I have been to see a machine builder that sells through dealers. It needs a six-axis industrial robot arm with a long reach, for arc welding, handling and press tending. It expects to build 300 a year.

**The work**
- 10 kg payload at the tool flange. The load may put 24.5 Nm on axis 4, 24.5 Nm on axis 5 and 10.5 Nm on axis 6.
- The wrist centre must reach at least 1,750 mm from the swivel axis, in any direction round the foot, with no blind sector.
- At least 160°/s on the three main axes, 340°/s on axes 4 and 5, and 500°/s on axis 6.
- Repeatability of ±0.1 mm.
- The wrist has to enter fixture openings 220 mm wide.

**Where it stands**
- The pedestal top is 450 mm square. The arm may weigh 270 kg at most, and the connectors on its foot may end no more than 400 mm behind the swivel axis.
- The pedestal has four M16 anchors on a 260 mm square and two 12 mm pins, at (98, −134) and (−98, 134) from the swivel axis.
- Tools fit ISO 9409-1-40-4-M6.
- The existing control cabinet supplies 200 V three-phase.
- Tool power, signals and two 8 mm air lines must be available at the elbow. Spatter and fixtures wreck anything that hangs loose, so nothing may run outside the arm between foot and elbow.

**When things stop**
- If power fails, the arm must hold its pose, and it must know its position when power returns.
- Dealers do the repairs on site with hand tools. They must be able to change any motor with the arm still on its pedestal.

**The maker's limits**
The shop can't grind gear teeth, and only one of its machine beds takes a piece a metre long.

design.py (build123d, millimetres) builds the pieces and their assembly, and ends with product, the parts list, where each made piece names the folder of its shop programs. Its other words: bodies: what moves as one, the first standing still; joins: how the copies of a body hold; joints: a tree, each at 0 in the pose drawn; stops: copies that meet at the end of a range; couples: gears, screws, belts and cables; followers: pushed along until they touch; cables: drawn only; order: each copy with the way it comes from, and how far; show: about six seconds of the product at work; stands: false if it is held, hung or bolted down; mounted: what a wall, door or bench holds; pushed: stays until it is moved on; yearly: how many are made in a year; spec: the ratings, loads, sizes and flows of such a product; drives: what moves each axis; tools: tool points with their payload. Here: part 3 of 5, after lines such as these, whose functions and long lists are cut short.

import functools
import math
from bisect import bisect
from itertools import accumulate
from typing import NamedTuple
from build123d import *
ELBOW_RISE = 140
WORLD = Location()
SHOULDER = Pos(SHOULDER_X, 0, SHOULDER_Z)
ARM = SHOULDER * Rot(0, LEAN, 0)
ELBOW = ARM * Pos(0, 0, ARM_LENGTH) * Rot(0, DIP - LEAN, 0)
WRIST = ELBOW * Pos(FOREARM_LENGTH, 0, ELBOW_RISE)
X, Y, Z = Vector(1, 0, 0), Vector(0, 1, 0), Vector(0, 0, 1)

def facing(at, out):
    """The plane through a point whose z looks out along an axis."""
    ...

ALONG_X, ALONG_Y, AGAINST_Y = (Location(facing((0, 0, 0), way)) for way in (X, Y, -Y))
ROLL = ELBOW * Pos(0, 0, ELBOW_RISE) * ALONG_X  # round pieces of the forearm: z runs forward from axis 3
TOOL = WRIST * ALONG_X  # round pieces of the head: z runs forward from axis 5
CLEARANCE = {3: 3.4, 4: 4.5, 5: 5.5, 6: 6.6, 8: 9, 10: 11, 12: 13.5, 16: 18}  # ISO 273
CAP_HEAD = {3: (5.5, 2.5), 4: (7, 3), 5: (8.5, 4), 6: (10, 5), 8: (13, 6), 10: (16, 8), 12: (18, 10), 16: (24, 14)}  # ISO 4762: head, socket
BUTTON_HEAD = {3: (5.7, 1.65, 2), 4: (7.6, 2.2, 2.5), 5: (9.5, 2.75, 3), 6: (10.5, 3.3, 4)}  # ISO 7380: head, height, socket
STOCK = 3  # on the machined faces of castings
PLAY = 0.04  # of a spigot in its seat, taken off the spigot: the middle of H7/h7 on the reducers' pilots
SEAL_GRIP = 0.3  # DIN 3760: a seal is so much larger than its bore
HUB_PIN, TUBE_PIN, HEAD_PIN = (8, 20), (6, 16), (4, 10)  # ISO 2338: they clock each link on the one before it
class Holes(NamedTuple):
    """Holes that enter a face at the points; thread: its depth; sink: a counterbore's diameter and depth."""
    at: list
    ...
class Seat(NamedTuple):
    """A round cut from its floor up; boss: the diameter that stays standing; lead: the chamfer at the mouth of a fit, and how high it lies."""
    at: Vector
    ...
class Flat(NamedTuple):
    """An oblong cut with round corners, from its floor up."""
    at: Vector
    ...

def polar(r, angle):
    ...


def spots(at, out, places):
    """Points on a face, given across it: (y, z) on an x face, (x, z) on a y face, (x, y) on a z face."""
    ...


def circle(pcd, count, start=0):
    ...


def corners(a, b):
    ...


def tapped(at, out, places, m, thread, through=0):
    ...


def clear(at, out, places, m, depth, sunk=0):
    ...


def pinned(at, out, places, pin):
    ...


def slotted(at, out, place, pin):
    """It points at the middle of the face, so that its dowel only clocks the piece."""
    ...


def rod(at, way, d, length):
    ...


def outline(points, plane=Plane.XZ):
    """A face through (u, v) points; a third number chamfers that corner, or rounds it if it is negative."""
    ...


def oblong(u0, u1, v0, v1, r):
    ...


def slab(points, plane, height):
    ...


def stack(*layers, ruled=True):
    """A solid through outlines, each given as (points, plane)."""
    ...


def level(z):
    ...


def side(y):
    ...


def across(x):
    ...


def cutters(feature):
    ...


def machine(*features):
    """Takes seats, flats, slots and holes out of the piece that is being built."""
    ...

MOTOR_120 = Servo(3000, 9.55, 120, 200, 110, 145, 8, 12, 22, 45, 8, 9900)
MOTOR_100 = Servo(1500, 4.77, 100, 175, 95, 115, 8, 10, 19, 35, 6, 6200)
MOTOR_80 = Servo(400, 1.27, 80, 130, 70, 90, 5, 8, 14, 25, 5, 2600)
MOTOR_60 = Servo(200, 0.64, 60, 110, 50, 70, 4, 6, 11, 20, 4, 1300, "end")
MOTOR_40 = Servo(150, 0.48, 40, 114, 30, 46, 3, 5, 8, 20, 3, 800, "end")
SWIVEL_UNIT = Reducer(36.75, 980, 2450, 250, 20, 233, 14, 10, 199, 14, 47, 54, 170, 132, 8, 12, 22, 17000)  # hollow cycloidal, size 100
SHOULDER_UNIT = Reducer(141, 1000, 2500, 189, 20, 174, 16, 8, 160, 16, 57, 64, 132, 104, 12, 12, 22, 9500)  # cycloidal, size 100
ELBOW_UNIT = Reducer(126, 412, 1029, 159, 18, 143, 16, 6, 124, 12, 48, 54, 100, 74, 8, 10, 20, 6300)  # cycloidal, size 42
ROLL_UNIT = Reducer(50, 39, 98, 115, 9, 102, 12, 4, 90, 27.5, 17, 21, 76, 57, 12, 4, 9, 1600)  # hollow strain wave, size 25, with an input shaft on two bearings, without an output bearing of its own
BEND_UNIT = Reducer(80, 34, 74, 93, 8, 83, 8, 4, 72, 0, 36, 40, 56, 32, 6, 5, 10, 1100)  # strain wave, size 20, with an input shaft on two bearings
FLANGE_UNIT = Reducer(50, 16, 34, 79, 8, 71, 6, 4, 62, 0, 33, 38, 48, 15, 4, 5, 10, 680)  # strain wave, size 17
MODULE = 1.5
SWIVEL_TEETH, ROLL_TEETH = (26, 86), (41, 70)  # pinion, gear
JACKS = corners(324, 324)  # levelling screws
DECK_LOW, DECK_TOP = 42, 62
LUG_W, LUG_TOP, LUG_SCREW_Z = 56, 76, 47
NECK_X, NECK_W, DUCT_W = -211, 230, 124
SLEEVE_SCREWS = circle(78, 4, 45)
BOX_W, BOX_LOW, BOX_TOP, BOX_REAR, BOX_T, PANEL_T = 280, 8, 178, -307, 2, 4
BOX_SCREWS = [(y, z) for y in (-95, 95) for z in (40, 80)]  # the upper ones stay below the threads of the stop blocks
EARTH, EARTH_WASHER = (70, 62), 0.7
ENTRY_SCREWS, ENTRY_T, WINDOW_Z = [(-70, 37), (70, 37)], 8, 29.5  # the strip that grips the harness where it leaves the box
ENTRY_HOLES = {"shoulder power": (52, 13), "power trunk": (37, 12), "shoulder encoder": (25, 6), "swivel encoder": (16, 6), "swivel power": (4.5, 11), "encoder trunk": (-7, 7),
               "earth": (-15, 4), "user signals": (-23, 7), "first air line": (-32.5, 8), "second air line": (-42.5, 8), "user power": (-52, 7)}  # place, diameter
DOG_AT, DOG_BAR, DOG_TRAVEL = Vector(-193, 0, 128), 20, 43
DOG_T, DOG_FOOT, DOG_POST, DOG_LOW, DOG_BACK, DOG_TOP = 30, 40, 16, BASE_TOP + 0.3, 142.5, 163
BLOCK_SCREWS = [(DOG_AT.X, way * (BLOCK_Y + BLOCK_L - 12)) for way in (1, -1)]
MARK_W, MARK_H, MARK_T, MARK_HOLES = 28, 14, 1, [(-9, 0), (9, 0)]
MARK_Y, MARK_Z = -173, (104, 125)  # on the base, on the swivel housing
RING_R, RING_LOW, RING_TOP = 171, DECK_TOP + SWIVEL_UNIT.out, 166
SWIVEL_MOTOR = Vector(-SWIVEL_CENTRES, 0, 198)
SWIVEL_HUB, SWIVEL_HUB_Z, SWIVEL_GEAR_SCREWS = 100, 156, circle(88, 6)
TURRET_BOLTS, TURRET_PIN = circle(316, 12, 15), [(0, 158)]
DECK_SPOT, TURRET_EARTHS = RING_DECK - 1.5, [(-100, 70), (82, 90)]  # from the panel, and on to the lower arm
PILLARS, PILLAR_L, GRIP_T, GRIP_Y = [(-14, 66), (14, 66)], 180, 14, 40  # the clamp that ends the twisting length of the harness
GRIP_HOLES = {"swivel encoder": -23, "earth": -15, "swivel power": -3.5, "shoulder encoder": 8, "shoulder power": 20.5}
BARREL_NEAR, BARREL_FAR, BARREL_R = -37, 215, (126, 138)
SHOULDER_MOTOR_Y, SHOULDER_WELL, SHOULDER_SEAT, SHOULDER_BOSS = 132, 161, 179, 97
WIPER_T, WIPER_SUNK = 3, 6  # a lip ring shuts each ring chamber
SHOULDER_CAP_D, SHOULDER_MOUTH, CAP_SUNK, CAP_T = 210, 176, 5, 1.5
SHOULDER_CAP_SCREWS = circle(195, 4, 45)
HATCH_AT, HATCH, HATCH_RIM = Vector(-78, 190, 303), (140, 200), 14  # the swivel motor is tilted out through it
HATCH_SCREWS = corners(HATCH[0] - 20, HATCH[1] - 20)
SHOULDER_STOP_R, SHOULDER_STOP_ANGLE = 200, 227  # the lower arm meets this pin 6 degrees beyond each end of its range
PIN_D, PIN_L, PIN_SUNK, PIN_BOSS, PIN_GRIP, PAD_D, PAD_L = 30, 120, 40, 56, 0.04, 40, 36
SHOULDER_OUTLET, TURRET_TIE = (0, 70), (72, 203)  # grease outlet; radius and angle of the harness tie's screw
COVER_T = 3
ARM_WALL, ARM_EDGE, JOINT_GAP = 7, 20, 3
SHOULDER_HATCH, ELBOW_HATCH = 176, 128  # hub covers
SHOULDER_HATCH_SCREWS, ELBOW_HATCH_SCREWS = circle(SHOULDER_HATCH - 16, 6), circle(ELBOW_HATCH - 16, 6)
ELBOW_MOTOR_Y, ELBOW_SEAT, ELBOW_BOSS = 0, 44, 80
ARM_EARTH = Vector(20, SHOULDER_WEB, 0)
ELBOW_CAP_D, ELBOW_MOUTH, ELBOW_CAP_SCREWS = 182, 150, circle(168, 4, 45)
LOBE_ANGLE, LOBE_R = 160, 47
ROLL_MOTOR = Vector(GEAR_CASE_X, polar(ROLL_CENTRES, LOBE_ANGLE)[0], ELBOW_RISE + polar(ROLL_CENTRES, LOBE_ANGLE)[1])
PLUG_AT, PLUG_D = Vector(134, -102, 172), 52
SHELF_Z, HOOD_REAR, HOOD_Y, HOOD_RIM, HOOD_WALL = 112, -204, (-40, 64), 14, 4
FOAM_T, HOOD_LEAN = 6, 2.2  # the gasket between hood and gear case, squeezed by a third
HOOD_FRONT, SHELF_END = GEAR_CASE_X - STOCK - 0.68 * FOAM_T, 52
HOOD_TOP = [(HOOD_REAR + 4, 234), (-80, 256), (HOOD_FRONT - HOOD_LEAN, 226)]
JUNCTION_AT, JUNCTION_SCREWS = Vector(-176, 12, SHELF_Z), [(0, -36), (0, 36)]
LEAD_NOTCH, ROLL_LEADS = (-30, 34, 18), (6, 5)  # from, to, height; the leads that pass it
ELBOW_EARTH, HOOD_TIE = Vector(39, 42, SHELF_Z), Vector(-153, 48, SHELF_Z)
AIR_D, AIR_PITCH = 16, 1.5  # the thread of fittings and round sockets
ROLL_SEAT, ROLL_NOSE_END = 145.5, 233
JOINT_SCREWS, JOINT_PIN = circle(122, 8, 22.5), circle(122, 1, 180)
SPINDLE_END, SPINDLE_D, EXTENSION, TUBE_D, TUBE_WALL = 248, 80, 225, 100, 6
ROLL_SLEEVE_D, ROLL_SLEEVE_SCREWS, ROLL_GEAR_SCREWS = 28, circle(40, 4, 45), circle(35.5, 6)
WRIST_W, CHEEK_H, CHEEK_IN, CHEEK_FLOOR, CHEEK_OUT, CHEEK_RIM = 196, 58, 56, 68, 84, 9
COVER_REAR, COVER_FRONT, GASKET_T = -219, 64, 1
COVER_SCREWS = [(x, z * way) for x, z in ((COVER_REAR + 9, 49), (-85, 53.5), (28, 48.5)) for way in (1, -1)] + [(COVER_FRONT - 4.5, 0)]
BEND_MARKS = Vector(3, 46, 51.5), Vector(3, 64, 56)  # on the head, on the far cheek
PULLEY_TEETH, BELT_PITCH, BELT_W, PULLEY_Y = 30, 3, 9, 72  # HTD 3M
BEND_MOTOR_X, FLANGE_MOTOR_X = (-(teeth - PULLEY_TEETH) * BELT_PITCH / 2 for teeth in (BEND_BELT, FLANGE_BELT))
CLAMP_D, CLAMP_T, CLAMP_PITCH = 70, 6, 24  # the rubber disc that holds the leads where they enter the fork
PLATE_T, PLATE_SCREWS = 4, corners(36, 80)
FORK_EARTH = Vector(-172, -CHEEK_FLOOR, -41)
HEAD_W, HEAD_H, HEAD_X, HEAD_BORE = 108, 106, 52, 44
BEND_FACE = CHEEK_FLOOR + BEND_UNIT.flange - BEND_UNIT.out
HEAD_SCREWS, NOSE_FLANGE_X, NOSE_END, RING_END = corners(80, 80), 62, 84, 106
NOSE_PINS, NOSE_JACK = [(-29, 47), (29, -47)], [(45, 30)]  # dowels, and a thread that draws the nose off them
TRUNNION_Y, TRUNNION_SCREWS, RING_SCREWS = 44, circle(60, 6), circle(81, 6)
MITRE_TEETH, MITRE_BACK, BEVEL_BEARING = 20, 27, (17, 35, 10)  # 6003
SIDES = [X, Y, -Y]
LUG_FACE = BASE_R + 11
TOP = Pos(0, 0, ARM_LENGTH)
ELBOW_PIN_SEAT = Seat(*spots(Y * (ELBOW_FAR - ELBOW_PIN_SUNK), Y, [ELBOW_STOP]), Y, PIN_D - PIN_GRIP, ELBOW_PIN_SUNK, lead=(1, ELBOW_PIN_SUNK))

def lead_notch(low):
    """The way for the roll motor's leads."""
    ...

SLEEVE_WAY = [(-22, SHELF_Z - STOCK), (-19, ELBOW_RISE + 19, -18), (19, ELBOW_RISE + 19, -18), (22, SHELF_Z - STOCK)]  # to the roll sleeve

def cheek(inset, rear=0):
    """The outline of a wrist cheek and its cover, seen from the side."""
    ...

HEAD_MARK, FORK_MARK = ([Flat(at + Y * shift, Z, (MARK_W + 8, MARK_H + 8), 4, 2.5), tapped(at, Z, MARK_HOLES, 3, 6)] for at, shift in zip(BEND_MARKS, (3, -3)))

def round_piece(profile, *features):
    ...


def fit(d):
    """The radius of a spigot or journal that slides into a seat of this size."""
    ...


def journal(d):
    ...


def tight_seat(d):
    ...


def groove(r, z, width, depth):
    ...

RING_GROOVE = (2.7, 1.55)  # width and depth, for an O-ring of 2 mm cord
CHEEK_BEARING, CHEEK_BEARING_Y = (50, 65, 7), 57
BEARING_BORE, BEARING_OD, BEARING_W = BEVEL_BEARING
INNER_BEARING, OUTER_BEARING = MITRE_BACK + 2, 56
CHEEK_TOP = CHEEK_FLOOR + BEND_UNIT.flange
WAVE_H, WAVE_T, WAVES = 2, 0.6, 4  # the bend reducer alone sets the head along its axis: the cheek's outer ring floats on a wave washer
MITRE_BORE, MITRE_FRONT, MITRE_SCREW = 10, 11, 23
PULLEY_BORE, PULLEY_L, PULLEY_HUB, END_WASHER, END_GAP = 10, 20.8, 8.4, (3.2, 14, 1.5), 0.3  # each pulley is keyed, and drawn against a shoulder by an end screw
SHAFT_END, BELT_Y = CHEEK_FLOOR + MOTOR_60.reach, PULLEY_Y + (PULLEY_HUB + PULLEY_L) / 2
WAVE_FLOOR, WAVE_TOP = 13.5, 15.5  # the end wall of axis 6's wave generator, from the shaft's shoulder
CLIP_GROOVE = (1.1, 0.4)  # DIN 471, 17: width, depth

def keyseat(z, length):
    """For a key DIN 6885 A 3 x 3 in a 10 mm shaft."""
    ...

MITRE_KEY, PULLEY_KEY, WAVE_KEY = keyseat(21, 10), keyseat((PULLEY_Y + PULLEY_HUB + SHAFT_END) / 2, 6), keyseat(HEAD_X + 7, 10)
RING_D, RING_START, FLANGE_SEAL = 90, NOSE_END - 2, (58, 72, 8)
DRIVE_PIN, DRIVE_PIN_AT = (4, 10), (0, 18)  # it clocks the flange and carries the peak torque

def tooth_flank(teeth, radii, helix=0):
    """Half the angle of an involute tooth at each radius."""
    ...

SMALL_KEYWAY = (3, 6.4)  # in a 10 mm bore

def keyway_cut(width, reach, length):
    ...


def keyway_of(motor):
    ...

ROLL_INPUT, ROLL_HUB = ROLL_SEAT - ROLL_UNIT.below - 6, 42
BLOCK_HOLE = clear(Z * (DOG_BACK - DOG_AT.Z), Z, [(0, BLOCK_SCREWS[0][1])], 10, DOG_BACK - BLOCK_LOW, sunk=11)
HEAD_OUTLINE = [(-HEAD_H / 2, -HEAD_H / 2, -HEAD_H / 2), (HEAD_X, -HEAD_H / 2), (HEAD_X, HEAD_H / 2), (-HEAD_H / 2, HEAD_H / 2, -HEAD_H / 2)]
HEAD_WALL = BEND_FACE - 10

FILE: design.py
HEAD_FAR = [
    Seat(Y * (BEND_FACE + 3), Y, BEND_UNIT.body + 3, HEAD_W / 2 - BEND_FACE - 3),
    Seat(Y * BEND_FACE, Y, BEND_UNIT.out_d, 3, lead=(0.5, 3)),
    clear(Y * BEND_FACE, Y, BEND_UNIT.out_bolts(), 5, 10),
    pinned(Y * BEND_FACE, Y, BEND_UNIT.pin_at(), HEAD_PIN),
]
HEAD_NEAR = [
    Seat(-Y * TRUNNION_Y, -Y, 72, HEAD_W / 2 - TRUNNION_Y),
    Seat(Y * HEAD_WALL, -Y, HEAD_BORE, HEAD_WALL + TRUNNION_Y, lead=(0.5, HEAD_WALL + TRUNNION_Y)),
    tapped(-Y * TRUNNION_Y, -Y, TRUNNION_SCREWS, 4, 8),
]
HEAD_FRONT = [
    Seat(X * (HEAD_X - 3), X, 48, 3, lead=(0.5, 3)),
    Seat(X * INNER_BEARING, X, BEARING_OD, 2 * BEARING_W, lead=(0.5, 2 * BEARING_W)),
    Seat(X * 12, X, 33, INNER_BEARING - 12),
    tapped(X * HEAD_X, X, FLANGE_UNIT.bolts(), 4, 9.5),
    tapped(X * HEAD_X, X, HEAD_SCREWS, 6, 13),
    pinned(X * HEAD_X, X, NOSE_PINS, HEAD_PIN),
]
HEAD_PLUGS = [(Vector(8, 0, HEAD_H / 2), Z), (-X * HEAD_H / 2, -X)]  # grease goes in at one and out at the other
HEAD_TOP, HEAD_BACK = (tapped(at, out, [(0, 0)], 8, 11, through=38) for at, out in HEAD_PLUGS)


def make_head():
    with BuildPart() as head:
        extrude(outline(HEAD_OUTLINE), HEAD_W / 2, both=True)
        machine(*HEAD_FAR, *HEAD_NEAR, *HEAD_FRONT, HEAD_TOP, HEAD_BACK, *HEAD_MARK)
    return head.part


NOSE_OUTLINE, NOSE_HOUSING_D = [(*p, 8) for p in corners(HEAD_H, HEAD_H)], 97
NOSE_REAR = [Seat(Z * (NOSE_FLANGE_X + 4), -Z, FLANGE_UNIT.od, NOSE_FLANGE_X + 4 - HEAD_X, lead=(0.5, NOSE_FLANGE_X + 4 - HEAD_X)), clear(Z * HEAD_X, -Z, HEAD_SCREWS, 6, NOSE_FLANGE_X - HEAD_X),
             pinned(Z * HEAD_X, -Z, NOSE_PINS, HEAD_PIN)._replace(depth=NOSE_FLANGE_X - HEAD_X + 0.5), tapped(Z * HEAD_X, -Z, NOSE_JACK, 5, NOSE_FLANGE_X - HEAD_X, through=NOSE_FLANGE_X - HEAD_X)]
NOSE_SLOT = slotted(Z * HEAD_X, -Z, NOSE_PINS[1], HEAD_PIN)  # the second dowel's hole is opened from behind, toward the first
NOSE_FRONT = [
    Seat(Z * NOSE_FLANGE_X, Z, 156, NOSE_END - NOSE_FLANGE_X, boss=NOSE_HOUSING_D, lead=(1.5, NOSE_END - NOSE_FLANGE_X)),
    Seat(Z * RING_START, Z, RING_D, NOSE_END - RING_START),
    Seat(Z * (NOSE_FLANGE_X + 3), Z, 64, RING_START - NOSE_FLANGE_X - 3),
    tapped(Z * RING_START, Z, RING_SCREWS, 3, 6.5),
]


def make_nose_housing():
    with BuildPart() as nose:
        extrude(outline(NOSE_OUTLINE, level(HEAD_X)), NOSE_END - HEAD_X, dir=Z)
        machine(*NOSE_REAR, NOSE_SLOT, *NOSE_FRONT)
    return nose.part


# ================================================================ spun caps
SHOULDER_CAP_RISE, ELBOW_CAP_RISE = 42, 45


def cap_line(d, drum, rise, brim):
    """The inside of a cap, from the middle of its drum to the edge of its brim; a third number is the radius of a bend, outward if positive."""
    return [(0, 0, 0), (drum / 2, 0, 7), (drum / 2 + 4, 17, -8), (brim / 2 - 10, rise - 12, 12), (brim / 2, rise, -4), (d / 2, rise, 0)]


SHOULDER_CAP, ELBOW_CAP = cap_line(SHOULDER_CAP_D, 88, SHOULDER_CAP_RISE, 178), cap_line(ELBOW_CAP_D, 96, ELBOW_CAP_RISE, 152)
SHOULDER_CAP_HOLES, ELBOW_CAP_HOLES = clear(Z * SHOULDER_CAP_RISE, Z, SHOULDER_CAP_SCREWS, 4, CAP_T), clear(Z * ELBOW_CAP_RISE, Z, ELBOW_CAP_SCREWS, 4, CAP_T)


def cap(line, holes):
    ways = [(Vector(*b[:2]) - Vector(*a[:2])).normalized().cross(Z) for a, b in zip(line, line[1:])]
    shifts = [(a + b) * (CAP_T / (1 + a.dot(b))) for a, b in zip([ways[0], *ways], [*ways, ways[-1]])]
    inside = [(r, z, -abs(bend)) for r, z, bend in line]
    outside = [(r + s.X, z + s.Y, -abs(bend + CAP_T) if bend else 0) for (r, z, bend), s in zip(line, shifts)]
    return round_piece(inside + outside[::-1], holes)


def make_shoulder_cap():
    return cap(SHOULDER_CAP, SHOULDER_CAP_HOLES)


def make_elbow_cap():
    return cap(ELBOW_CAP, ELBOW_CAP_HOLES)


# ================================================================ sheet pieces: an outline, windows, and holes as (places, diameter)
class Blank(NamedTuple):
    t: float
    edge: list
    holes: list = []
    windows: list = []


def disc(d):
    return oblong(-d / 2, d / 2, -d / 2, d / 2, d / 2)


def flat_piece(blank, *features):
    with BuildPart() as piece:
        with BuildSketch():
            add(outline(blank.edge, Plane.XY))
            for window in blank.windows:
                add(outline(window, Plane.XY), mode=Mode.SUBTRACT)
            for places, d in blank.holes:
                with Locations(*places):
                    Circle(d / 2, mode=Mode.SUBTRACT)
        extrude(amount=blank.t, dir=Z)
        if features:
            machine(*features)
    return piece.part


TURRET_COVER = Blank(COVER_T, oblong(-HATCH[0] / 2, HATCH[0] / 2, -HATCH[1] / 2, HATCH[1] / 2, 18), [(HATCH_SCREWS, CLEARANCE[5])])
SHOULDER_COVER = Blank(COVER_T, disc(SHOULDER_HATCH), [(SHOULDER_HATCH_SCREWS, CLEARANCE[5])])
ELBOW_COVER = Blank(COVER_T, disc(ELBOW_HATCH), [(ELBOW_HATCH_SCREWS, CLEARANCE[5])])
WRIST_GASKET = Blank(GASKET_T + 0.2, cheek(0.5), [(COVER_SCREWS, CLEARANCE[4])], [cheek(CHEEK_RIM + 5, CHEEK_RIM + 8)])
CLAMP_SLITS = [[tuple(Vector(u, v).rotate(Axis.Z, turn))[:2] for u, v in corners(CLAMP_PITCH * math.sqrt(2), 1)] for turn in (45, -45)]  # they let the plugs through
LEAD_CLAMP = Blank(CLAMP_T, disc(CLAMP_D + 0.8), [(corners(CLAMP_PITCH, CLAMP_PITCH), 5), ([(0, 0)], 3)], CLAMP_SLITS)
HOOD_GASKET = Blank(FOAM_T, [(35, SHELF_Z - 1.5), (35, ELBOW_RISE + 31, -24), (-35, ELBOW_RISE + 31, -24), (-35, SHELF_Z - 1.5), *[(y, max(z, SHELF_Z - 1.5), *r) for y, z, *r in SLEEVE_WAY]])
ZERO_MARK, TICK = Blank(MARK_T, oblong(-MARK_W / 2, MARK_W / 2, -MARK_H / 2, MARK_H / 2, 1.5), [(MARK_HOLES, CLEARANCE[3])]), (0.3, 0.3)


def make_turret_cover():
    return flat_piece(TURRET_COVER)


def make_shoulder_cover():
    return flat_piece(SHOULDER_COVER)


def make_elbow_cover():
    return flat_piece(ELBOW_COVER)


def make_wrist_gasket():
    return flat_piece(WRIST_GASKET)


def make_hood_gasket():
    return flat_piece(HOOD_GASKET)


def make_lead_clamp():
    return flat_piece(LEAD_CLAMP)


def make_zero_mark():
    return flat_piece(ZERO_MARK, Flat(Z * (MARK_T - TICK[1]), Z, (TICK[0], MARK_H - 2), 0, 1))


def motor_plate(motor):
    """Its slots let the motor slide 2 mm each way to tension the belt."""
    slots = [oblong(x - 4.25, x + 4.25, z - 2.25, z + 2.25, 2.25) for x, z in PLATE_SCREWS]
    return Blank(PLATE_T, oblong(-31, 31, -47, 47, 12), [([(0, 0)], motor.pilot + 0.2)], slots), tapped(Z * 0, -Z, circle(motor.pcd, 4, 45), motor.screw, PLATE_T, through=PLATE_T)


BEND_PLATE, FLANGE_PLATE = motor_plate(MOTOR_60), motor_plate(MOTOR_40)


def make_bend_motor_plate():
    return flat_piece(*BEND_PLATE)


def make_flange_motor_plate():
    return flat_piece(*FLANGE_PLATE)


BOX_H, BOX_DEEP, BOX_LIP, BOX_BEND = BOX_TOP - BOX_LOW, NECK_X - BOX_REAR - GASKET_T, 24, 2
BOX = Location(facing((NECK_X, 0, (BOX_LOW + BOX_TOP) / 2), -X)) * Rot(0, 0, 180)  # x runs toward -y, y up, z rearward
PANEL = BOX * Pos(0, 0, BOX_DEEP + GASKET_T)
PANEL_SCREWS, CLINCH_HOLE, STANDOFF_HOLE = corners(BOX_W - 36, BOX_H - 29), 6.4, 4.2
HAN = {"16B": ((-98, -4), 103), "10B": ((-36, -14), 83), "6B signal": ((36, -22), 70), "6B power": ((92, -22), 70)}  # place on the panel, distance between the fixing screws
AIR_INLETS = [(18, 46), (68, 46)]  # PT 3/8 bulkhead fittings for 8 mm hose
BOARD_AT, BOARD_SIZE, BOARD_HOLES, STANDOFF_H = (0, 30), (84, 52), corners(76, 44), 8
BOARD_PLUG, PIN_PITCH = (BOARD_AT[0] - 8, BOARD_AT[1] - 18), 2.5
BOARD_POSTS = [(BOARD_AT[0] + u, BOARD_AT[1] + v) for u, v in BOARD_HOLES]
BOX_WINDOW = oblong(-61, 61, -BOX_H / 2 + 10, -BOX_H / 2 + 33, 6)
BOX_HOLES = [([(-y, z - BOX.position.Z) for y, z in places], CLEARANCE[m]) for places, m in ((BOX_SCREWS + [EARTH], 6), (ENTRY_SCREWS, 5))] + [(BOARD_POSTS, STANDOFF_HOLE)]

CONNECTOR_PANEL = Blank(PANEL_T, oblong(-BOX_W / 2, BOX_W / 2, -BOX_H / 2, BOX_H / 2, 5), [(PANEL_SCREWS, CLEARANCE[5]), (AIR_INLETS, AIR_D + 0.3)], [oblong(u - 17.5, u + 17.5, v - span / 2 + 8.5, v + span / 2 - 8.5, 2) for (u, v), span in HAN.values()])
HAN_SCREWS = [(u + a, v + b) for (u, v), span in HAN.values() for a, b in corners(32, span)]
PANEL_THREADS = tapped(Z * PANEL_T, Z, HAN_SCREWS, 4, PANEL_T, through=PANEL_T)
BOX_SIDE = Blank(BOX_T, oblong(-BOX_H / 2, BOX_H / 2, 0, BOX_DEEP, BOX_BEND + BOX_T))  # welded on all round, and dressed
PANEL_GASKET = Blank(GASKET_T + 0.2, oblong(-BOX_W / 2, BOX_W / 2, 4 - BOX_H / 2, BOX_H / 2 - 4, 1), [(PANEL_SCREWS, CLEARANCE[5])], [oblong(9 - BOX_W / 2, BOX_W / 2 - 9, 22 - BOX_H / 2, BOX_H / 2 - 22, 4)])


def make_connector_panel():
    return flat_piece(CONNECTOR_PANEL, PANEL_THREADS)


def make_box_side():
    return flat_piece(BOX_SIDE)


def make_panel_gasket():
    return flat_piece(PANEL_GASKET)


def make_connector_box():
    t, outer, w, h = BOX_T, BOX_BEND + BOX_T, BOX_W / 2 - BOX_T, BOX_H / 2
    half = [(h, 0, -outer), (h, BOX_DEEP, -outer), (h - BOX_LIP, BOX_DEEP), (h - BOX_LIP, BOX_DEEP - t), (h - t, BOX_DEEP - t, -BOX_BEND), (h - t, t, -BOX_BEND)]
    with BuildPart() as box:
        extrude(outline(half + [(-y, *rest) for y, *rest in half[::-1]], Plane.YZ), w, both=True)
        add(slab(BOX_WINDOW, Plane.XY, t), mode=Mode.SUBTRACT)
        machine(*[Holes(spots(Z * 0, -Z, places), -Z, d, t) for places, d in BOX_HOLES], Holes(spots(Z * BOX_DEEP, Z, PANEL_SCREWS), Z, CLINCH_HOLE, t))
    return box.part


CELL_AT, CELL_PEGS = (26, 10), [(2.75, -6), (49.23, 6)]  # holder for one AA cell
BATTERY_BOARD = Blank(1.6, oblong(-BOARD_SIZE[0] / 2, BOARD_SIZE[0] / 2, -BOARD_SIZE[1] / 2, BOARD_SIZE[1] / 2, 0), [(BOARD_HOLES, 3.2), ([(CELL_AT[0] - u, CELL_AT[1] + v) for u, v in CELL_PEGS], 2.64)])


def make_battery_board():
    return flat_piece(BATTERY_BOARD)


# ================================================================ bought parts
RUN = 0.4  # between the turning parts of a bought unit


def hexagon(af, z, height):
    return slab(circle(af / math.cos(math.pi / 6), 6), level(z), height)


@functools.cache
def cap_screw(m, length):
    head, socket = CAP_HEAD[m]
    with BuildPart() as screw:
        revolve(outline([(0, -length), (m / 2, -length), (m / 2, 0), (head / 2, 0), (head / 2, m, m / 10), (0, m)]), Axis.Z)
        add(hexagon(socket, m * 0.45, m), mode=Mode.SUBTRACT)
    return screw.part


@functools.cache
def button_screw(m, length):
    head, high, socket = BUTTON_HEAD[m]
    with BuildPart() as screw:
        revolve(outline([(0, -length), (m / 2, -length), (m / 2, 0), (head / 2, 0), (head / 2, high * 0.2), (head * 0.38, high * 0.75), (head * 0.26, high), (0, high)]), Axis.Z)
        add(hexagon(socket, high * 0.35, high), mode=Mode.SUBTRACT)
    return screw.part


def set_screw(m, length):
    with BuildPart() as screw:
        add(rod(-Z * length, Z, m, length))
        add(hexagon(m / 2, -m / 2, m), mode=Mode.SUBTRACT)
    return screw.part


def ring(bore, od, width):
    return round_piece(oblong(bore / 2, od / 2, 0, width, 0))


def dowel(d, length):
    return round_piece([(0, 0), (d / 2, 0, min(d / 10, 2)), (d / 2, length, min(d / 10, 2)), (0, length)])


def parallel_key(w, h, length):
    """DIN 6885 A, along z; its underside lies on x = 0."""
    return slab(oblong(-w / 2, w / 2, -length / 2, length / 2, w / 2), across(0), h)


def bearing_inner(bore, od, width):
    return round_piece([(bore / 2, 0, 0.3), (r := bore / 2 + (od - bore) * 0.14, 0), (r, width * 0.3), (r - 0.6, width / 2), (r, width * 0.7), (r, width), (bore / 2, width, 0.3)])


def bearing_outer(bore, od, width):
    """The outer ring with its balls and shields."""
    r, rim = bore / 2 + (od - bore) * 0.14 + 0.05, od / 2 - (od - bore) * 0.14
    return round_piece([(r, 0.4), (rim, 0.4), (rim, 0), (od / 2, 0, 0.3), (od / 2, width, 0.3), (rim, width), (rim, width - 0.4), (r, width - 0.4), (r, width * 0.7), (r - 0.6, width / 2), (r, width * 0.3)])


ROLLER_PITCH, ROLLER_D, ROLLER_GAP = 99, 6.1, 0.25  # rollers' circle and diameter


def roller_inner(bore, od, width):
    pitch, high, middle = ROLLER_PITCH / 2, ROLLER_D * 0.707, width / 2
    land = pitch - ROLLER_GAP
    return round_piece([(bore / 2, 0, 0.05 * width), (land, 0), (land, middle - high), (pitch, middle - high), (pitch + high, middle), (pitch, middle + high), (land, middle + high), (land, width), (bore / 2, width, 0.05 * width)])


def roller_outer(bore, od, width):
    """The V is the rollers' track; the seam shows where the ring is split."""
    land, high, middle, seam = ROLLER_PITCH / 2 + ROLLER_GAP, ROLLER_D * 0.707, width / 2, 0.02 * width
    return round_piece([(land, 0), (od / 2, 0, 0.05 * width), (od / 2, middle - seam), (od / 2 - 0.4, middle - seam), (od / 2 - 0.4, middle + seam), (od / 2, middle + seam), (od / 2, width, 0.05 * width),
                        (land, width), (land, middle + high), (land + high, middle), (land, middle - high)])


def make_wave_washer():
    """Its waves and a gap, at the fitted height."""
    t, outer = WAVE_T, CHEEK_BEARING[1] / 2 - 0.2
    heights = [(angle, (WAVE_H - t) * (1 - math.cos(math.radians(WAVES * angle))) / 2) for angle in range(-20, 340, 5)]
    return stack(*[(oblong(outer - 1.8, outer, z, z + t, 0), Plane.XZ.rotated((0, 0, angle))) for angle, z in heights], ruled=False)


def wiper_ring(chamber):
    """Its lip leans outward across the joint's gap, on to the lower arm's rim."""
    r, rim, top = chamber[2] + 0.2, chamber[2] + WIPER_T + SEAL_GRIP / 2, WIPER_SUNK + JOINT_GAP + 0.2
    return round_piece([(r, 0), (rim, 0, 0.4), (rim, WIPER_SUNK), (r + 1.2, WIPER_SUNK), (rim + 1.5, top), (rim + 0.6, top), (r, WIPER_SUNK + 0.4)])


def lip_seal(bore, od, width):
    r, rim = bore / 2, (od + SEAL_GRIP) / 2
    return round_piece([(r + 2, 0), (rim, 0, 0.4), (rim, width, 0.4), (rim - 1.5, width), (rim - 1.5, 1.8), (r + 3, 1.8), (r + 2.5, width - 1), (r + 1, width - 1), (r - 0.2, width * 0.6), (r + 1.5, 2)])


def o_ring(bore, cord):
    return Solid.make_torus((bore + cord) / 2, cord / 2)


def make_circlip():
    with BuildPart() as clip:
        with BuildSketch():
            with Locations((-0.4, 0)):
                Circle(10)
            with Locations((9.6, 0)):
                RectangleRounded(4.4, 8.4, 1.8)
            Circle(BEARING_BORE / 2 - CLIP_GROOVE[1], mode=Mode.SUBTRACT)
            with Locations((10, 0)):
                Rectangle(8, 1.6, mode=Mode.SUBTRACT)
            with Locations((10, 2.4), (10, -2.4)):
                Circle(0.85, mode=Mode.SUBTRACT)
        extrude(amount=1)
    return clip.part


def make_grease_nipple():
    with BuildPart() as nipple:
        revolve(outline([(1, -6), (4, -6), (4, 0), (2.4, 4), (2.4, 6.5), (3.25, 8.5, -2), (2, 10.5), (1, 10.5)]), Axis.Z)
        add(hexagon(10, 0, 3.5) - rod(Z * 0, Z, 2, 4))
    return nipple.part


def make_cable_entry():
    """Along x, from its face toward the panel."""
    with BuildPart() as strip:
        add(slab(oblong(-77, 77, WINDOW_Z - 14, WINDOW_Z + 14, 4), across(0), ENTRY_T))
        machine(clear(X * 0, -X, ENTRY_SCREWS, 5, ENTRY_T), *[Holes([Vector(0, y, WINDOW_Z)], -X, d, ENTRY_T) for y, d in ENTRY_HOLES.values()])
    return strip.part


PILLAR_THREAD = tapped(Z * PILLAR_L, Z, [(0, 0)], 8, 16, through=16)


def make_clamp_pillar():
    with BuildPart() as pillar:
        add([hexagon(13, 0, PILLAR_L), rod(Z * 0, -Z, 8, 12)])
        machine(PILLAR_THREAD)
    return pillar.part


def make_harness_clamp():
    with BuildPart() as clamp:
        add(slab(oblong(-32, 32, GRIP_Y - 11, PILLARS[0][1] + 9, 4), Plane.XY, GRIP_T))
        machine(clear(Z * 0, -Z, PILLARS, 8, GRIP_T), *[Holes([Vector(x, GRIP_Y)], -Z, ENTRY_HOLES[name][1], GRIP_T) for name, x in GRIP_HOLES.items()])
    return clamp.part


TIE_W, TIE_T, TIE_FOOT = 4.8, 1.2, 6.5


def tie_band(u0, u1, v0, v1, plane=side(TIE_W / 2)):
    """A cable tie, drawn shut round an oblong bundle; they hold both ends of each rolling loop."""
    return slab(oblong(u0 - TIE_T, u1 + TIE_T, v0 - TIE_T, v1 + TIE_T, 3 + TIE_T), plane, TIE_W) - slab(oblong(u0, u1, v0, v1, 3), plane, TIE_W)


def tie_eye(at, high, reach):
    """The screw eye of a tie, whose strap runs along x."""
    return Pos(at) * (rod(Z * 0, Z, 11, high) + slab(oblong(0, reach, -TIE_W / 2, TIE_W / 2, 0), level(0.3), TIE_T) - rod(Z * 0, Z, CLEARANCE[5], high))


def make_turret_tie():
    return tie_band(100.8, 121.3, 99.5, 137) + tie_eye((TURRET_TIE[0], 0, SHOULDER_MOTOR_Y - TIE_FOOT), TIE_FOOT, 100.3 - TURRET_TIE[0])


def make_hood_tie():
    return tie_band(34, 54.3, -23, 8.5, level(0.1)) + tie_eye((0, 0, 0), 5, 33.5)


def make_gear_plug():
    rim = (PLUG_D + SEAL_GRIP) / 2
    return round_piece([(0, -1.5), (rim - 2.5, -1.5), (rim - 2.5, -8), (rim, -8, 0.6), (rim, 0, 0.6), (0, 0)])


# ---------------------------------------------------------------- servo motors: the shaft looks along +z from the flange's face
def motor_section(motor, z):
    """The frame behind the flange, with its corners cut back for screw heads and driver."""
    half, notch = motor.frame / 2, polar(motor.pcd / 2, 45)[0] - CAP_HEAD[motor.screw][0] / 2 - 0.6
    quarter = [(half, notch, -motor.frame / 30), (notch, notch, -CAP_HEAD[motor.screw][0] / 2), (notch, half, -motor.frame / 30)]
    return outline([(*tuple(Vector(u, v).rotate(Axis.Z, 90 * k))[:2], r) for k in range(4) for u, v, r in quarter], level(z))


def socket(motor, which):
    """The middle and size of a motor's keyed power (0) or encoder (1) socket."""
    if motor.plug == "end":
        return Vector((which - 0.5) * 16, 0, -motor.length - 5), Vector(13, 13, 10)
    return Vector(0, motor.frame / 2 + 7, -motor.length * (0.45, 0.68)[which]), Vector(20, 14, 20 - 4 * which)


ROLL_LEAD_AT = [(ROLL_MOTOR.X + at.Z, ROLL_MOTOR.Z - at.Y) for at, _ in (socket(MOTOR_80, 0), socket(MOTOR_80, 1))]
LEAD_GROMMET = Blank(6, lead_notch(SHELF_Z - 0.3), [([at], d) for at, d in zip(ROLL_LEAD_AT, ROLL_LEADS)], [oblong(x - 0.5, x + 0.5, SHELF_Z - 1, z, 0) for x, z in ROLL_LEAD_AT])  # slit to take the leads


def make_lead_grommet():
    return flat_piece(LEAD_GROMMET)


def socket_block(motor, which):
    at, size = socket(motor, which)
    return slab(oblong(at.X - size.X / 2, at.X + size.X / 2, at.Y - size.Y / 2 - 1, at.Y + size.Y / 2, 2), level(at.Z - size.Z / 2), size.Z)


def rotor_profile(motor, gap=0):
    back, core, journal = -motor.length, motor.frame / 4 + gap, motor.shaft / 2 + 2.5 + gap
    return [(0, back * 0.93 - gap), (journal + 4, back * 0.93 - gap), (journal + 4, back * 0.9 + gap), (journal - 2, back * 0.9 + gap), (journal - 2, back * 0.72 - gap), (core + 4, back * 0.72 - gap), (core + 4, back * 0.68 + gap), (journal, back * 0.68 + gap),
            (journal, back * 0.52 - gap), (core, back * 0.52 - gap), (core, back * 0.16 + gap), (journal, back * 0.16 + gap), (journal, 4), (0, 4)]


def motor_stator(motor):
    with BuildPart() as stator:
        extrude(outline([(*p, -motor.frame / 14) for p in corners(motor.frame, motor.frame)], Plane.XY), motor.flange, dir=-Z)
        extrude(motor_section(motor, 0), motor.length * 0.58, dir=-Z)
        revolve(outline([(0, 0), (fit(motor.pilot), 0), (fit(motor.pilot), 3, 0.5), (0, 3)]), Axis.Z)
        if motor.plug == "side":
            add(socket_block(motor, 0))
        revolve(outline(rotor_profile(motor, RUN)), Axis.Z, mode=Mode.SUBTRACT)
        machine(clear(Z * 0, Z, circle(motor.pcd, 4, 45), motor.screw, motor.flange))
    return stator.part


def motor_brake(motor):
    with BuildPart() as brake:
        extrude(motor_section(motor, -motor.length * 0.58), motor.length * 0.2, dir=-Z)
        if motor.plug == "side":
            add(socket_block(motor, 1))
        revolve(outline(rotor_profile(motor, RUN)), Axis.Z, mode=Mode.SUBTRACT)
    return brake.part


def motor_encoder(motor):
    r = min(motor.frame / 2 - 1, 39)
    with BuildPart() as encoder:
        revolve(outline([(0, -motor.length), (r, -motor.length, -r / 8), (r, -motor.length * 0.78), (0, -motor.length * 0.78)]), Axis.Z)
        if motor.plug == "end":
            add([socket_block(motor, 0), socket_block(motor, 1)])
        revolve(outline(rotor_profile(motor, RUN)), Axis.Z, mode=Mode.SUBTRACT)
    return encoder.part


def motor_key(motor):
    """The key's seat in the shaft, and its height."""
    deep, high = {3: (1.8, 3), 4: (2.5, 4), 5: (3, 5), 6: (3.5, 6), 8: (4, 7)}[motor.key]
    return Flat(Vector(motor.shaft / 2 - deep, 0, motor.reach / 2 + 2), X, (motor.key, {20: 12, 25: 16, 35: 25, 45: 32}[motor.reach]), motor.key / 2, high)


def end_thread(motor):
    m, deep = (6, 14) if motor.shaft > 14 else (5, 14) if motor.shaft > 11 else (3, 9)
    return tapped(Z * motor.reach, Z, [(0, 0)], m, deep, through=deep)


def motor_rotor(motor):
    """Shaft, magnets, brake disc and encoder disc."""
    profile = rotor_profile(motor)[:-1] + [(fit(motor.shaft), 4), (fit(motor.shaft), motor.reach, 0.5), (0, motor.reach)]
    return round_piece(profile, motor_key(motor), end_thread(motor))


# ---------------------------------------------------------------- reducers: case, output on its own bearings, and input
def output_profile(unit, bore, gap=0):
    """A cycloidal carrier with its two discs runs through the case; a strain wave output carries the flexible cup."""
    r, bore, belly = unit.out_d / 2 - PLAY / 2 + gap, max(bore / 2 - gap, 0), unit.body / 2 - 6 + gap
    if unit.rated > 100:
        return [(bore, -unit.below), (r, -unit.below), (r, 2 - gap), (belly, 2 - gap), (belly, unit.above - 16 + gap), (r, unit.above - 16 + gap), (r, unit.out, 0.5 * (not gap)), (bore, unit.out)]
    cup, low = unit.out_d / 2 - 3 + gap, 6 - unit.below - gap
    inside = [(bore, low)] if gap else [(bore, unit.out - 15), (cup - 1, unit.out - 15), (cup - 1, low)]
    return [*inside, (cup, low), (cup, unit.out - 16 - gap), (r + 2, unit.out - 16 - gap), (r + 2, unit.out - 8 + gap), (r, unit.out - 8 + gap), (r, unit.out, 0.5 * (not gap)), (bore, unit.out)]


def case_groove(unit):
    return -unit.below / 2 - 2.5, *RING_GROOVE


def reducer_case(unit, bore, rear=()):
    body, rim = fit(unit.body), fit(unit.od)
    back = list(rear) or [(bore / 2, -unit.below), (body, -unit.below, 0.8), (body, 0)]
    with BuildPart() as case:
        revolve(outline([*back, (rim, 0, 0.5), (rim, unit.flange, 0.5), (body, unit.flange), (body, unit.above, 0.8), (bore / 2, unit.above)]), Axis.Z)
        revolve(outline(output_profile(unit, 0, RUN)), Axis.Z, mode=Mode.SUBTRACT)
        if unit.rated > 100:
            add(groove(body, *case_groove(unit)), mode=Mode.SUBTRACT)
        machine(clear(Z * 0, -Z, unit.bolts(), unit.screw, unit.flange))
    return case.part


def output_threads(unit):
    return tapped(Z * unit.out, Z, unit.out_bolts(), unit.out_screw, unit.out_thread + 2, through=unit.out_thread + 2)


def face_ring(unit):
    return unit.out_pcd - 34  # bore of the O-ring in a carrier's face: it lies between the grease way and the bolts


def reducer_output(unit, bore, nest=()):
    """nest: diameter and floor of the recess in which a cycloidal unit's input gear turns."""
    with BuildPart() as output:
        revolve(outline(output_profile(unit, bore)), Axis.Z)
        if nest:
            machine(Seat(Z * nest[1], -Z, nest[0] + 2 * RUN, 60))
        if unit.rated > 100:
            machine(Seat(Z * (unit.out - 1.55), Z, face_ring(unit) + 5.2, 2, boss=face_ring(unit) - 0.2), pinned(Z * unit.out, Z, unit.pin_at(), HUB_PIN))
        machine(output_threads(unit))
    return output.part


def input_gear(motor, start):
    """The keyed input gear of a cycloidal unit; start: where the motor's face lies."""
    hub, end = motor.shaft / 2 + 7, start + motor.reach
    with BuildPart() as gear:
        revolve(outline([(motor.shaft / 2, start + 4, 0.5), (hub, start + 4, 0.5), (hub, end + 14, 0.5), (3.3, end + 14), (3.3, end + 0.5), (motor.shaft / 2, end + 0.5)]), Axis.Z)
        add(slab(oblong(0, keyway_of(motor)[1], -motor.key / 2, motor.key / 2, 0), level(start), motor.reach), mode=Mode.SUBTRACT)
    return gear.part


def gear_nest(motor, start):
    return motor.shaft + 14, start + motor.reach + 14 + RUN


SWIVEL_HUB_THREADS = tapped(Z * (RING_LOW - SWIVEL_HUB_Z), -Z, SWIVEL_GEAR_SCREWS, 6, 12, through=12)
ROLL_HUB_THREADS = tapped(Z * (ROLL_INPUT - ROLL_SEAT), -Z, ROLL_GEAR_SCREWS, 3, 9, through=9)


SWIVEL_BORE = 73


def make_swivel_output():
    """Grease comes down its bore into the recess in its face."""
    return reducer_output(SWIVEL_UNIT, SWIVEL_BORE) - [rod(-Z * 0.1, Z, SWIVEL_BORE + 16.2, 10.2), rod(Z * SWIVEL_UNIT.out, -Z, 92, 3)]


def make_swivel_input():
    """The centre gear, with the ball bearing that keeps it in the carrier."""
    top, low, r = RING_LOW - SWIVEL_HUB_Z, -SWIVEL_UNIT.below - RUN, SWIVEL_BORE / 2
    return round_piece([(33, top), (fit(SWIVEL_HUB), top, 0.5), (fit(SWIVEL_HUB), low), (r - RUN, low), (r - RUN, 0), (r + 8, 0), (r + 8, 10), (33, 10)], SWIVEL_HUB_THREADS)


ROLL_INPUT_BEARINGS = [((45, 55, 6), -ROLL_UNIT.below), ((35, 47, 7), ROLL_UNIT.out - 15)]  # 61709 in the case and 61807 in the output carry the helical gear, each its thrust one way


def make_roll_case():
    """With the outer ring of the first input bearing, against a lip."""
    (bore, od, width), z = ROLL_INPUT_BEARINGS[0]
    lip, body = od / 2 - 1.4, fit(ROLL_UNIT.body)
    rear = [(tight_seat(od), z), (lip, z), (lip, z - 1), (body, z - 1, 0.8), (body, 0)]
    return reducer_case(ROLL_UNIT, 2 * tight_seat(od), rear) + bearing_outer(bore, od, width).moved(Pos(0, 0, z))


def make_roll_output():
    """With the outer ring of the second input bearing, against a shoulder."""
    (bore, od, width), z = ROLL_INPUT_BEARINGS[1]
    return reducer_output(ROLL_UNIT, ROLL_BORE) - [rod(Z * z, Z, 2 * tight_seat(od), width), rod(Z * z, Z, od - 4, width + 1)] + bearing_outer(bore, od, width).moved(Pos(0, 0, z))


def make_roll_input():
    end, low, cam = ROLL_INPUT - ROLL_SEAT, -ROLL_UNIT.below, ROLL_UNIT.out_d / 2 - 4 - RUN
    (near, start), (far, seat) = ROLL_INPUT_BEARINGS
    shaft = round_piece([(14.5, end), (fit(ROLL_HUB), end, 0.5), (fit(ROLL_HUB), start), (journal(near[0]), start), (journal(near[0]), start + near[2]), (23.8, start + near[2]), (23.8, low + 7), (cam, low + 7), (cam, low + 17),
                         (19, low + 17), (19, seat), (journal(far[0]), seat), (journal(far[0]), ROLL_UNIT.out - 2), (14.5, ROLL_UNIT.out - 2)], ROLL_HUB_THREADS)
    return shaft + [bearing_inner(*sizes).moved(Pos(0, 0, z)) for sizes, z in ROLL_INPUT_BEARINGS]


INPUT_BEARINGS = [((12, 24, 6), -0.5), ((8, 16, 5), BEND_UNIT.out - 15)]  # 6901 in the case and 688 in the output take the belt's pull
INPUT_KEY, INPUT_THREAD = keyseat(CHEEK_TOP - PULLEY_KEY.at.Z, PULLEY_KEY.size[1]), tapped(Z * (CHEEK_TOP - SHAFT_END), -Z, [(0, 0)], 3, 9, through=9)


def make_bend_case():
    """With the outer ring of the first input bearing, and the shaft's seal."""
    (bore, od, width), z = INPUT_BEARINGS[0]
    rear = [(tight_seat(od), z), (9.5, z), (9.5, z - 0.5), (bore / 2 + 0.05, z - 0.5), (bore / 2 + 0.05, z - 3.5), (16, z - 3.5, 0.5), (16, 0)]
    return reducer_case(BEND_UNIT, 2 * tight_seat(od), rear) + bearing_outer(bore, od, width).moved(Pos(0, 0, z))


def make_bend_output():
    (bore, od, width), z = INPUT_BEARINGS[1]
    holes = [rod(Z * z, Z, 2 * tight_seat(od), width + RUN), *cutters(pinned(Z * BEND_UNIT.out, Z, BEND_UNIT.pin_at(), HEAD_PIN))]
    return reducer_output(BEND_UNIT, 0) - holes + bearing_outer(bore, od, width).moved(Pos(0, 0, z))


def make_bend_input():
    cam, end, shoulder = BEND_UNIT.out_d / 2 - 4 - RUN, CHEEK_TOP - SHAFT_END, CHEEK_TOP - PULLEY_Y - PULLEY_HUB
    (near, start), (far, seat) = INPUT_BEARINGS
    shaft = round_piece([(0, end), (fit(PULLEY_BORE), end, 0.5), (fit(PULLEY_BORE), shoulder), (journal(near[0]), shoulder), (journal(near[0]), start + near[2]), (7.5, start + near[2]), (7.5, 7), (cam, 7), (cam, 15),
                         (5, 15), (5, seat), (journal(far[0]), seat), (journal(far[0]), seat + far[2]), (0, seat + far[2])], INPUT_KEY, INPUT_THREAD)
    return shaft + [bearing_inner(*sizes).moved(Pos(0, 0, z)) for sizes, z in INPUT_BEARINGS]


def make_flange_output():
    """A key reaches the wave generator's screw through its middle."""
    return reducer_output(FLANGE_UNIT, 6) - rod(Vector(*DRIVE_PIN_AT, FLANGE_UNIT.out), -Z, DRIVE_PIN[0], DRIVE_PIN[1] / 2)


def make_flange_input():
    cam, screw = FLANGE_UNIT.out_d / 2 - 4 - RUN, CLEARANCE[3] / 2
    with BuildPart() as generator:
        revolve(outline([(5, 0, 0.3), (9, 0), (9, 7), (cam, 7), (cam, WAVE_TOP), (screw, WAVE_TOP), (screw, WAVE_FLOOR), (5, WAVE_FLOOR)]), Axis.Z)
        add(keyway_cut(*SMALL_KEYWAY, WAVE_FLOOR), mode=Mode.SUBTRACT)
    return generator.part


FLANGE_REAR = [(9 + RUN, 1), (14.5, 1), (14.5, -3), (fit(48), -3, 0.3), (fit(48), 0)]


# ---------------------------------------------------------------- belts and mitre gears
PULLEY_R, BELT_LAND = PULLEY_TEETH * BELT_PITCH / (2 * math.pi), 0.381


PULLEY_FLOOR = SHAFT_END + END_GAP - PULLEY_Y


def pulley(motor=None):
    """Only a motor's pulley has a hub, and flanges, so that its belt slides off the other one."""
    flanged, bore = bool(motor), motor.shaft if motor else PULLEY_BORE
    hub = [(bore / 2, 0, 0.3), (10, 0), (10, PULLEY_HUB)] if motor else [(bore / 2, PULLEY_HUB, 0.3)]
    recess = END_WASHER[1] / 2 + 0.5
    tip = PULLEY_R - BELT_LAND
    rim = [(16, PULLEY_HUB), (16, PULLEY_HUB + 1.2), (tip, PULLEY_HUB + 1.2), (tip, PULLEY_L - 1.2), (16, PULLEY_L - 1.2), (16, PULLEY_L)] if flanged else [(tip, PULLEY_HUB), (tip, PULLEY_L)]
    land = 1.2 * flanged
    with BuildPart() as wheel:
        revolve(outline([*hub, *rim, (recess, PULLEY_L), (recess, PULLEY_FLOOR), (bore / 2, PULLEY_FLOOR)]), Axis.Z)
        gap = slab([(tip + 0.3, 1), (tip - 1.28, 0.92, -0.88), (tip - 1.28, -0.92, -0.88), (tip + 0.3, -1)], level(PULLEY_HUB + land), PULLEY_L - PULLEY_HUB - 2 * land)
        add([gap.rotate(Axis.Z, 360 * k / PULLEY_TEETH) for k in range(PULLEY_TEETH)], mode=Mode.SUBTRACT)
        add(keyway_cut(*keyway_of(motor), PULLEY_L) if motor else keyway_cut(*SMALL_KEYWAY, PULLEY_L), mode=Mode.SUBTRACT)
    return wheel.part


def belt(teeth):
    """Round a pulley at the origin and another toward -x."""
    run, bend = (teeth - PULLEY_TEETH) * BELT_PITCH / 2, math.pi * PULLEY_R

    def point(s, h):
        way, s = (1, s) if s < run + bend else (-1, s - run - bend)
        u, v = (s - run / 2, PULLEY_R + h) if s < run else tuple(X * run / 2 + polar(PULLEY_R + h, 90 - math.degrees((s - run) / PULLEY_R)))[:2]
        return way * u - run / 2, way * v, -BELT_W / 2

    tooth = [(-1.1, 0), (-0.6, 1.1), (0.6, 1.1), (1.1, 0)]
    inside = Wire.make_polygon([point((k + 0.5) * BELT_PITCH + u, -BELT_LAND - deep) for k in range(teeth) for u, deep in tooth])
    back = outline(oblong(-run - PULLEY_R - 0.8, PULLEY_R + 0.8, -PULLEY_R - 0.8, PULLEY_R + 0.8, PULLEY_R + 0.8), level(-BELT_W / 2))
    return Solid.extrude(Face(back.outer_wire(), [inside]), Z * BELT_W)


MITRE_THREAD = Holes([Vector(12, 0, MITRE_SCREW)], X, 4, 7, 7)


@functools.cache
def make_mitre_gear():
    """The apex of its pitch cone lies at the origin."""
    cone, virtual = MODULE * MITRE_TEETH / math.sqrt(2), MITRE_TEETH * math.sqrt(2)
    along, up = Vector(1, 0, 1).normalized(), Vector(1, 0, -1).normalized()
    radii = [cone + MODULE * h for h in (-1.6, -0.6, 0, 0.5, 1)]
    flank = [polar(r, half) for r, half in zip(radii, tooth_flank(virtual, radii))]
    heel = [along * cone + up * (u - cone) + Y * v for u, v in flank + [(u, -v) for u, v in flank[::-1]]]
    toe = 1 - 6 / cone
    tooth = Solid.make_loft([Wire.make_polygon([p * k for p in heel]) for k in (toe, 1)], True)
    root = along * (cone - 0.1) - up * 1.25 * MODULE
    with BuildPart() as gear:
        revolve(outline([(MITRE_BORE / 2, root.Z * toe), (root.X * toe, root.Z * toe), (root.X, root.Z), (12, root.Z + root.X - 12), (12, MITRE_BACK), (MITRE_BORE / 2, MITRE_BACK)]), Axis.Z)
        add([tooth.rotate(Axis.Z, 360 * k / MITRE_TEETH) for k in range(MITRE_TEETH)])
        add(keyway_cut(*SMALL_KEYWAY, MITRE_BACK), mode=Mode.SUBTRACT)
        machine(MITRE_THREAD)
    return gear.part


# ---------------------------------------------------------------- connectors and fittings: the panel's outer face is z = 0
HAN_POLES = {"16B": (3, 10), "10B": (6, 7), "6B signal": (4, 6), "6B power": (2, 5)}


def han_connector(size):
    """A bulkhead housing with its insert and latches."""
    span, poles = HAN[size][1], HAN_POLES[size]
    length = span - 10
    with BuildPart() as housing:
        with BuildSketch():
            RectangleRounded(43, span + 10, 4)
            with Locations(*corners(32, span)):
                Circle(CLEARANCE[4] / 2, mode=Mode.SUBTRACT)
        extrude(amount=4)
        with BuildSketch():
            RectangleRounded(43, length, 6)
        extrude(amount=27)
        with BuildSketch(level(22)):
            RectangleRounded(36, length - 7, 3)
        extrude(amount=5, mode=Mode.SUBTRACT)
        with BuildSketch(level(-18)):
            Rectangle(33, length - 9)
        extrude(amount=18)
        with BuildSketch(level(22)):
            with GridLocations(24 / poles[0], (length - 22) / poles[1], *poles):
                Rectangle(2, 2)
        extrude(amount=4)
        for way in (1, -1):
            add(slab([(way * (length / 2 - 20), 12), (way * (length / 2 - 6), 12), (way * (length / 2 + 2), 40, -3), (way * (length / 2 - 12), 40, -3)], across(-24), 48) - slab(oblong(-21.4, 21.4, -span, span, 0), level(20), 16) - slab(oblong(-21.4, 21.4, -length / 2 + 5, length / 2 - 5, 0), level(10), 40))
    return housing.part


def bulkhead(wall, bore, nose):
    """A fitting or socket with an M16 barrel, whose nut lies behind a wall."""
    with BuildPart() as fitting:
        revolve(outline([(bore / 2, -wall - 14), (AIR_D / 2, -wall - 14), (AIR_D / 2, 0), (7.5, 5), (7.5, nose, 0.5), (bore / 2, nose)]), Axis.Z)
        add(hexagon(20, 0, 5) - rod(Z * 0, Z, bore, 5))
    return fitting.part


def thin_nut(m, af, high):
    return hexagon(af, 0, high) - rod(Z * 0, Z, m, high)


def make_clinch_nut():
    return round_piece([(2.5, -0.9), (CLINCH_HOLE / 2, -0.9), (CLINCH_HOLE / 2, 0), (4.35, 0), (4.35, 2), (2.5, 2)])


def make_ring_terminal():
    with BuildPart() as terminal:
        add([rod(Z * 0, Z, 12, 1), slab(oblong(-2.5, 2.5, 0, 16, 0), Plane.XY, 1), rod(Vector(0, 8, 2.6), Y, 5, 8)])
        add(rod(Z * 0, Z, 6.4, 1), mode=Mode.SUBTRACT)
    return terminal.part


JUNCTION_FRONT, JUNCTION_TOP = 18, 37
JUNCTION_OUTLETS = [(y, z) for z in (11, 24) for y in (-24, -12, 0, 12, 24)]


def make_junction_block():
    with BuildPart() as block:
        add([slab(oblong(-13, 13, -30, 30, 2), Plane.XY, JUNCTION_TOP - 5), slab(oblong(-7, 7, -42, 42, 3), Plane.XY, 4)])
        add([rod(p, X, 10, JUNCTION_FRONT) for p in spots(X * 0, X, JUNCTION_OUTLETS)] + [rod(Y * y, Z, 15, JUNCTION_TOP) for y in (0, -20)])
        machine(clear(Z * 0, -Z, JUNCTION_SCREWS, 4, 4))
    return block.part


# ================================================================ where the drives lie
FLIP = Rot(180, 0, 0)


def spin(angle):
    return Rot(0, 0, angle)


def up(z):
    return Pos(0, 0, z)


def on_face(frame, at, out, places=((0, 0),)):
    return [frame * Location(facing(p, out)) for p in spots(at, out, places)]


SWIVEL_DRIVE = up(RING_LOW) * FLIP
SHOULDER_CASE, SHOULDER_CARRIER = (frame * ALONG_Y * up(SHOULDER_SEAT) for frame in (SHOULDER, ARM))
ELBOW_CASE, ELBOW_CARRIER = (frame * ALONG_Y * up(ELBOW_SEAT) for frame in (ELBOW, ARM * TOP))
ROLL_DRIVE, BEND_DRIVE, FLANGE_DRIVE = ROLL * up(ROLL_SEAT), WRIST * AGAINST_Y * up(-CHEEK_TOP), TOOL * up(HEAD_X)
FAR_CHEEK, NEAR_CHEEK = WRIST * ALONG_Y, WRIST * AGAINST_Y
MOTORS = {  # axis: motor, and the place of its flange
    "Swivel": (MOTOR_100, Pos(SWIVEL_MOTOR) * FLIP * spin(180)),
    "Shoulder": (MOTOR_120, SHOULDER * ALONG_Y * up(SHOULDER_MOTOR_Y) * spin(90)),
    "Elbow": (MOTOR_100, ELBOW * ALONG_Y * up(ELBOW_MOTOR_Y) * spin(90)),
    "Roll": (MOTOR_80, ELBOW * Pos(ROLL_MOTOR) * ALONG_X * spin(180)),
    "Bend": (MOTOR_60, FAR_CHEEK * Pos(BEND_MOTOR_X, 0, CHEEK_FLOOR)),
    "Flange": (MOTOR_40, NEAR_CHEEK * Pos(FLANGE_MOTOR_X, 0, CHEEK_FLOOR)),
}
SHAFTS = {axis: place for axis, (_, place) in MOTORS.items()}
SHAFTS["Swivel"] *= spin(180 + 180 / SWIVEL_TEETH[0])  # a gap of each pinion faces a tooth of its gear
SHAFTS["Roll"] *= spin(LOBE_ANGLE + 180 / ROLL_TEETH[0])
PULLEYS = [SHAFTS["Bend"] * up(PULLEY_Y - CHEEK_FLOOR), FAR_CHEEK * up(PULLEY_Y), SHAFTS["Flange"] * up(PULLEY_Y - CHEEK_FLOOR), NEAR_CHEEK * up(PULLEY_Y)]
CROSS_AXLE, BEVEL_AXLE = NEAR_CHEEK, TOOL * spin(180 / MITRE_TEETH)
BEVEL_BEARINGS = [CROSS_AXLE * up(INNER_BEARING), CROSS_AXLE * up(OUTER_BEARING), BEVEL_AXLE * up(INNER_BEARING), BEVEL_AXLE * up(INNER_BEARING + BEARING_W)]
EARTH_STUDS = [BOX * Pos(-EARTH[0], EARTH[1] - BOX.position.Z, BOX_T), Pos(*TURRET_EARTHS[0], DECK_SPOT) * spin(-90), ELBOW * Pos(ELBOW_EARTH) * spin(90), WRIST * Pos(FORK_EARTH) * AGAINST_Y * spin(60),
               Pos(*TURRET_EARTHS[1], DECK_SPOT) * spin(90), ARM * Pos(ARM_EARTH) * ALONG_Y * spin(180)]
SHOULDER_START, ELBOW_START = SHOULDER_MOTOR_Y - SHOULDER_SEAT, ELBOW_MOTOR_Y - ELBOW_SEAT
CARRIER_BORE, ROLL_BORE = 14, 36
WASHER_T = 2
STOP_PIN = SHOULDER * ALONG_Y * spin(-SHOULDER_STOP_ANGLE) * Pos(SHOULDER_STOP_R, 0, BARREL_FAR - PIN_SUNK)

ELBOW_PIN = ELBOW * Pos(ELBOW_PIN_SEAT.at) * ALONG_Y
DOG_SIDES = [Pos(DOG_AT) * spin(turn) for turn in (0, 180)]
GRIP_Z = DECK_SPOT + PILLAR_L
HOOD_FACE = ELBOW * Pos(HOOD_FRONT, 0, SHELF_Z - STOCK) * Rot(0, -math.degrees(math.atan(HOOD_LEAN / (HOOD_TOP[2][1] - SHELF_Z + STOCK))), 0) * up(STOCK - SHELF_Z) * Location(across(0))
HUB_PINS = [place * Pos(*unit.pin_at()[0], unit.out) for place, unit in ((SWIVEL_DRIVE, SWIVEL_UNIT), (SHOULDER_CARRIER, SHOULDER_UNIT), (ELBOW_CARRIER, ELBOW_UNIT))] + on_face(WORLD, Z * RING_TOP, Z, TURRET_PIN)
TUBE_PINS = [ROLL * Pos(*JOINT_PIN[0], z) for z in (SPINDLE_END, SPINDLE_END + EXTENSION)]
HEAD_PINS = [BEND_DRIVE * Pos(*BEND_UNIT.pin_at()[0], BEND_UNIT.out), *on_face(TOOL, Z * HEAD_X, Z, NOSE_PINS)]
MARKS = on_face(WORLD, Y * MARK_Y, -Y, [(0, z) for z in MARK_Z]) + [WRIST * Pos(at) for at in BEND_MARKS]


def pins(places, size):
    return [place * up(-size[1] / 2) * dowel(*size) for place in places]


def small_key(place, seat):
    return place * Pos(seat.at) * parallel_key(3, 3, seat.size[1])


def key_of(axis):
    seat = motor_key(MOTORS[axis][0])
    return SHAFTS[axis] * Pos(seat.at) * parallel_key(seat.size[0], seat.height, seat.size[1])


def case_ring(place, unit):
    start, width, _ = case_groove(unit)
    return place * up(start + width / 2) * o_ring(unit.body - 3, 2)


def carrier_ring(place, unit):
    return place * up(unit.out - 0.55) * o_ring(face_ring(unit), 2)


# ================================================================ screws
class Screws(NamedTuple):
    """Screws of one size; places: where each head bears."""
    body: str
    m: int
    length: int
    places: list
    standard: str = "ISO4762"


def motor_screws(axis, body, length):
    motor, place = MOTORS[axis]
    return Screws(body, motor.screw, length, on_face(place, -Z * motor.flange, -Z, circle(motor.pcd, 4, 45)))


def end_screw(axis, length, clamped):
    motor = MOTORS[axis][0]
    return Screws(f"{axis.lower()} rotor", end_thread(motor).d, length, [SHAFTS[axis] * up(motor.reach + clamped)])


BUTTON, GRUB = "ISO7380", "ISO4026"
# Cap screws are of grade 12.9. All screws but the earth studs' are set with thread locker, which also seals tapped holes that go through;
# motor flanges, hood, covers and the faces of the wrist's gear rooms get liquid gasket. Neither is drawn
SCREWS = {
    "Levelling screw": Screws("base", 16, 30, on_face(WORLD, Z * 30, Z, JACKS)),
    "Lug screw": Screws("base", 12, 12, [p for way in SIDES for p in on_face(WORLD, way * LUG_FACE + Z * LUG_SCREW_Z, way)]),
    "Swivel sleeve screw": Screws("base", 5, 12, on_face(WORLD, Z * (DECK_LOW - 5), -Z, SLEEVE_SCREWS)),
    "Swivel carrier bolt": Screws("base", 12, 40, on_face(WORLD, Z * DECK_LOW, -Z, SWIVEL_UNIT.out_bolts())),
    "Base mark screw": Screws("base", 3, 6, on_face(WORLD, (0, MARK_Y - MARK_T, MARK_Z[0]), -Y, MARK_HOLES), BUTTON),
    "Stop block screw": Screws("base", 10, 35, on_face(WORLD, Z * (DOG_BACK - BLOCK_HOLE.sink[1]), Z, BLOCK_SCREWS)),
    "Box screw": Screws("base", 6, 12, on_face(WORLD, X * (NECK_X - BOX_T), -X, BOX_SCREWS)),
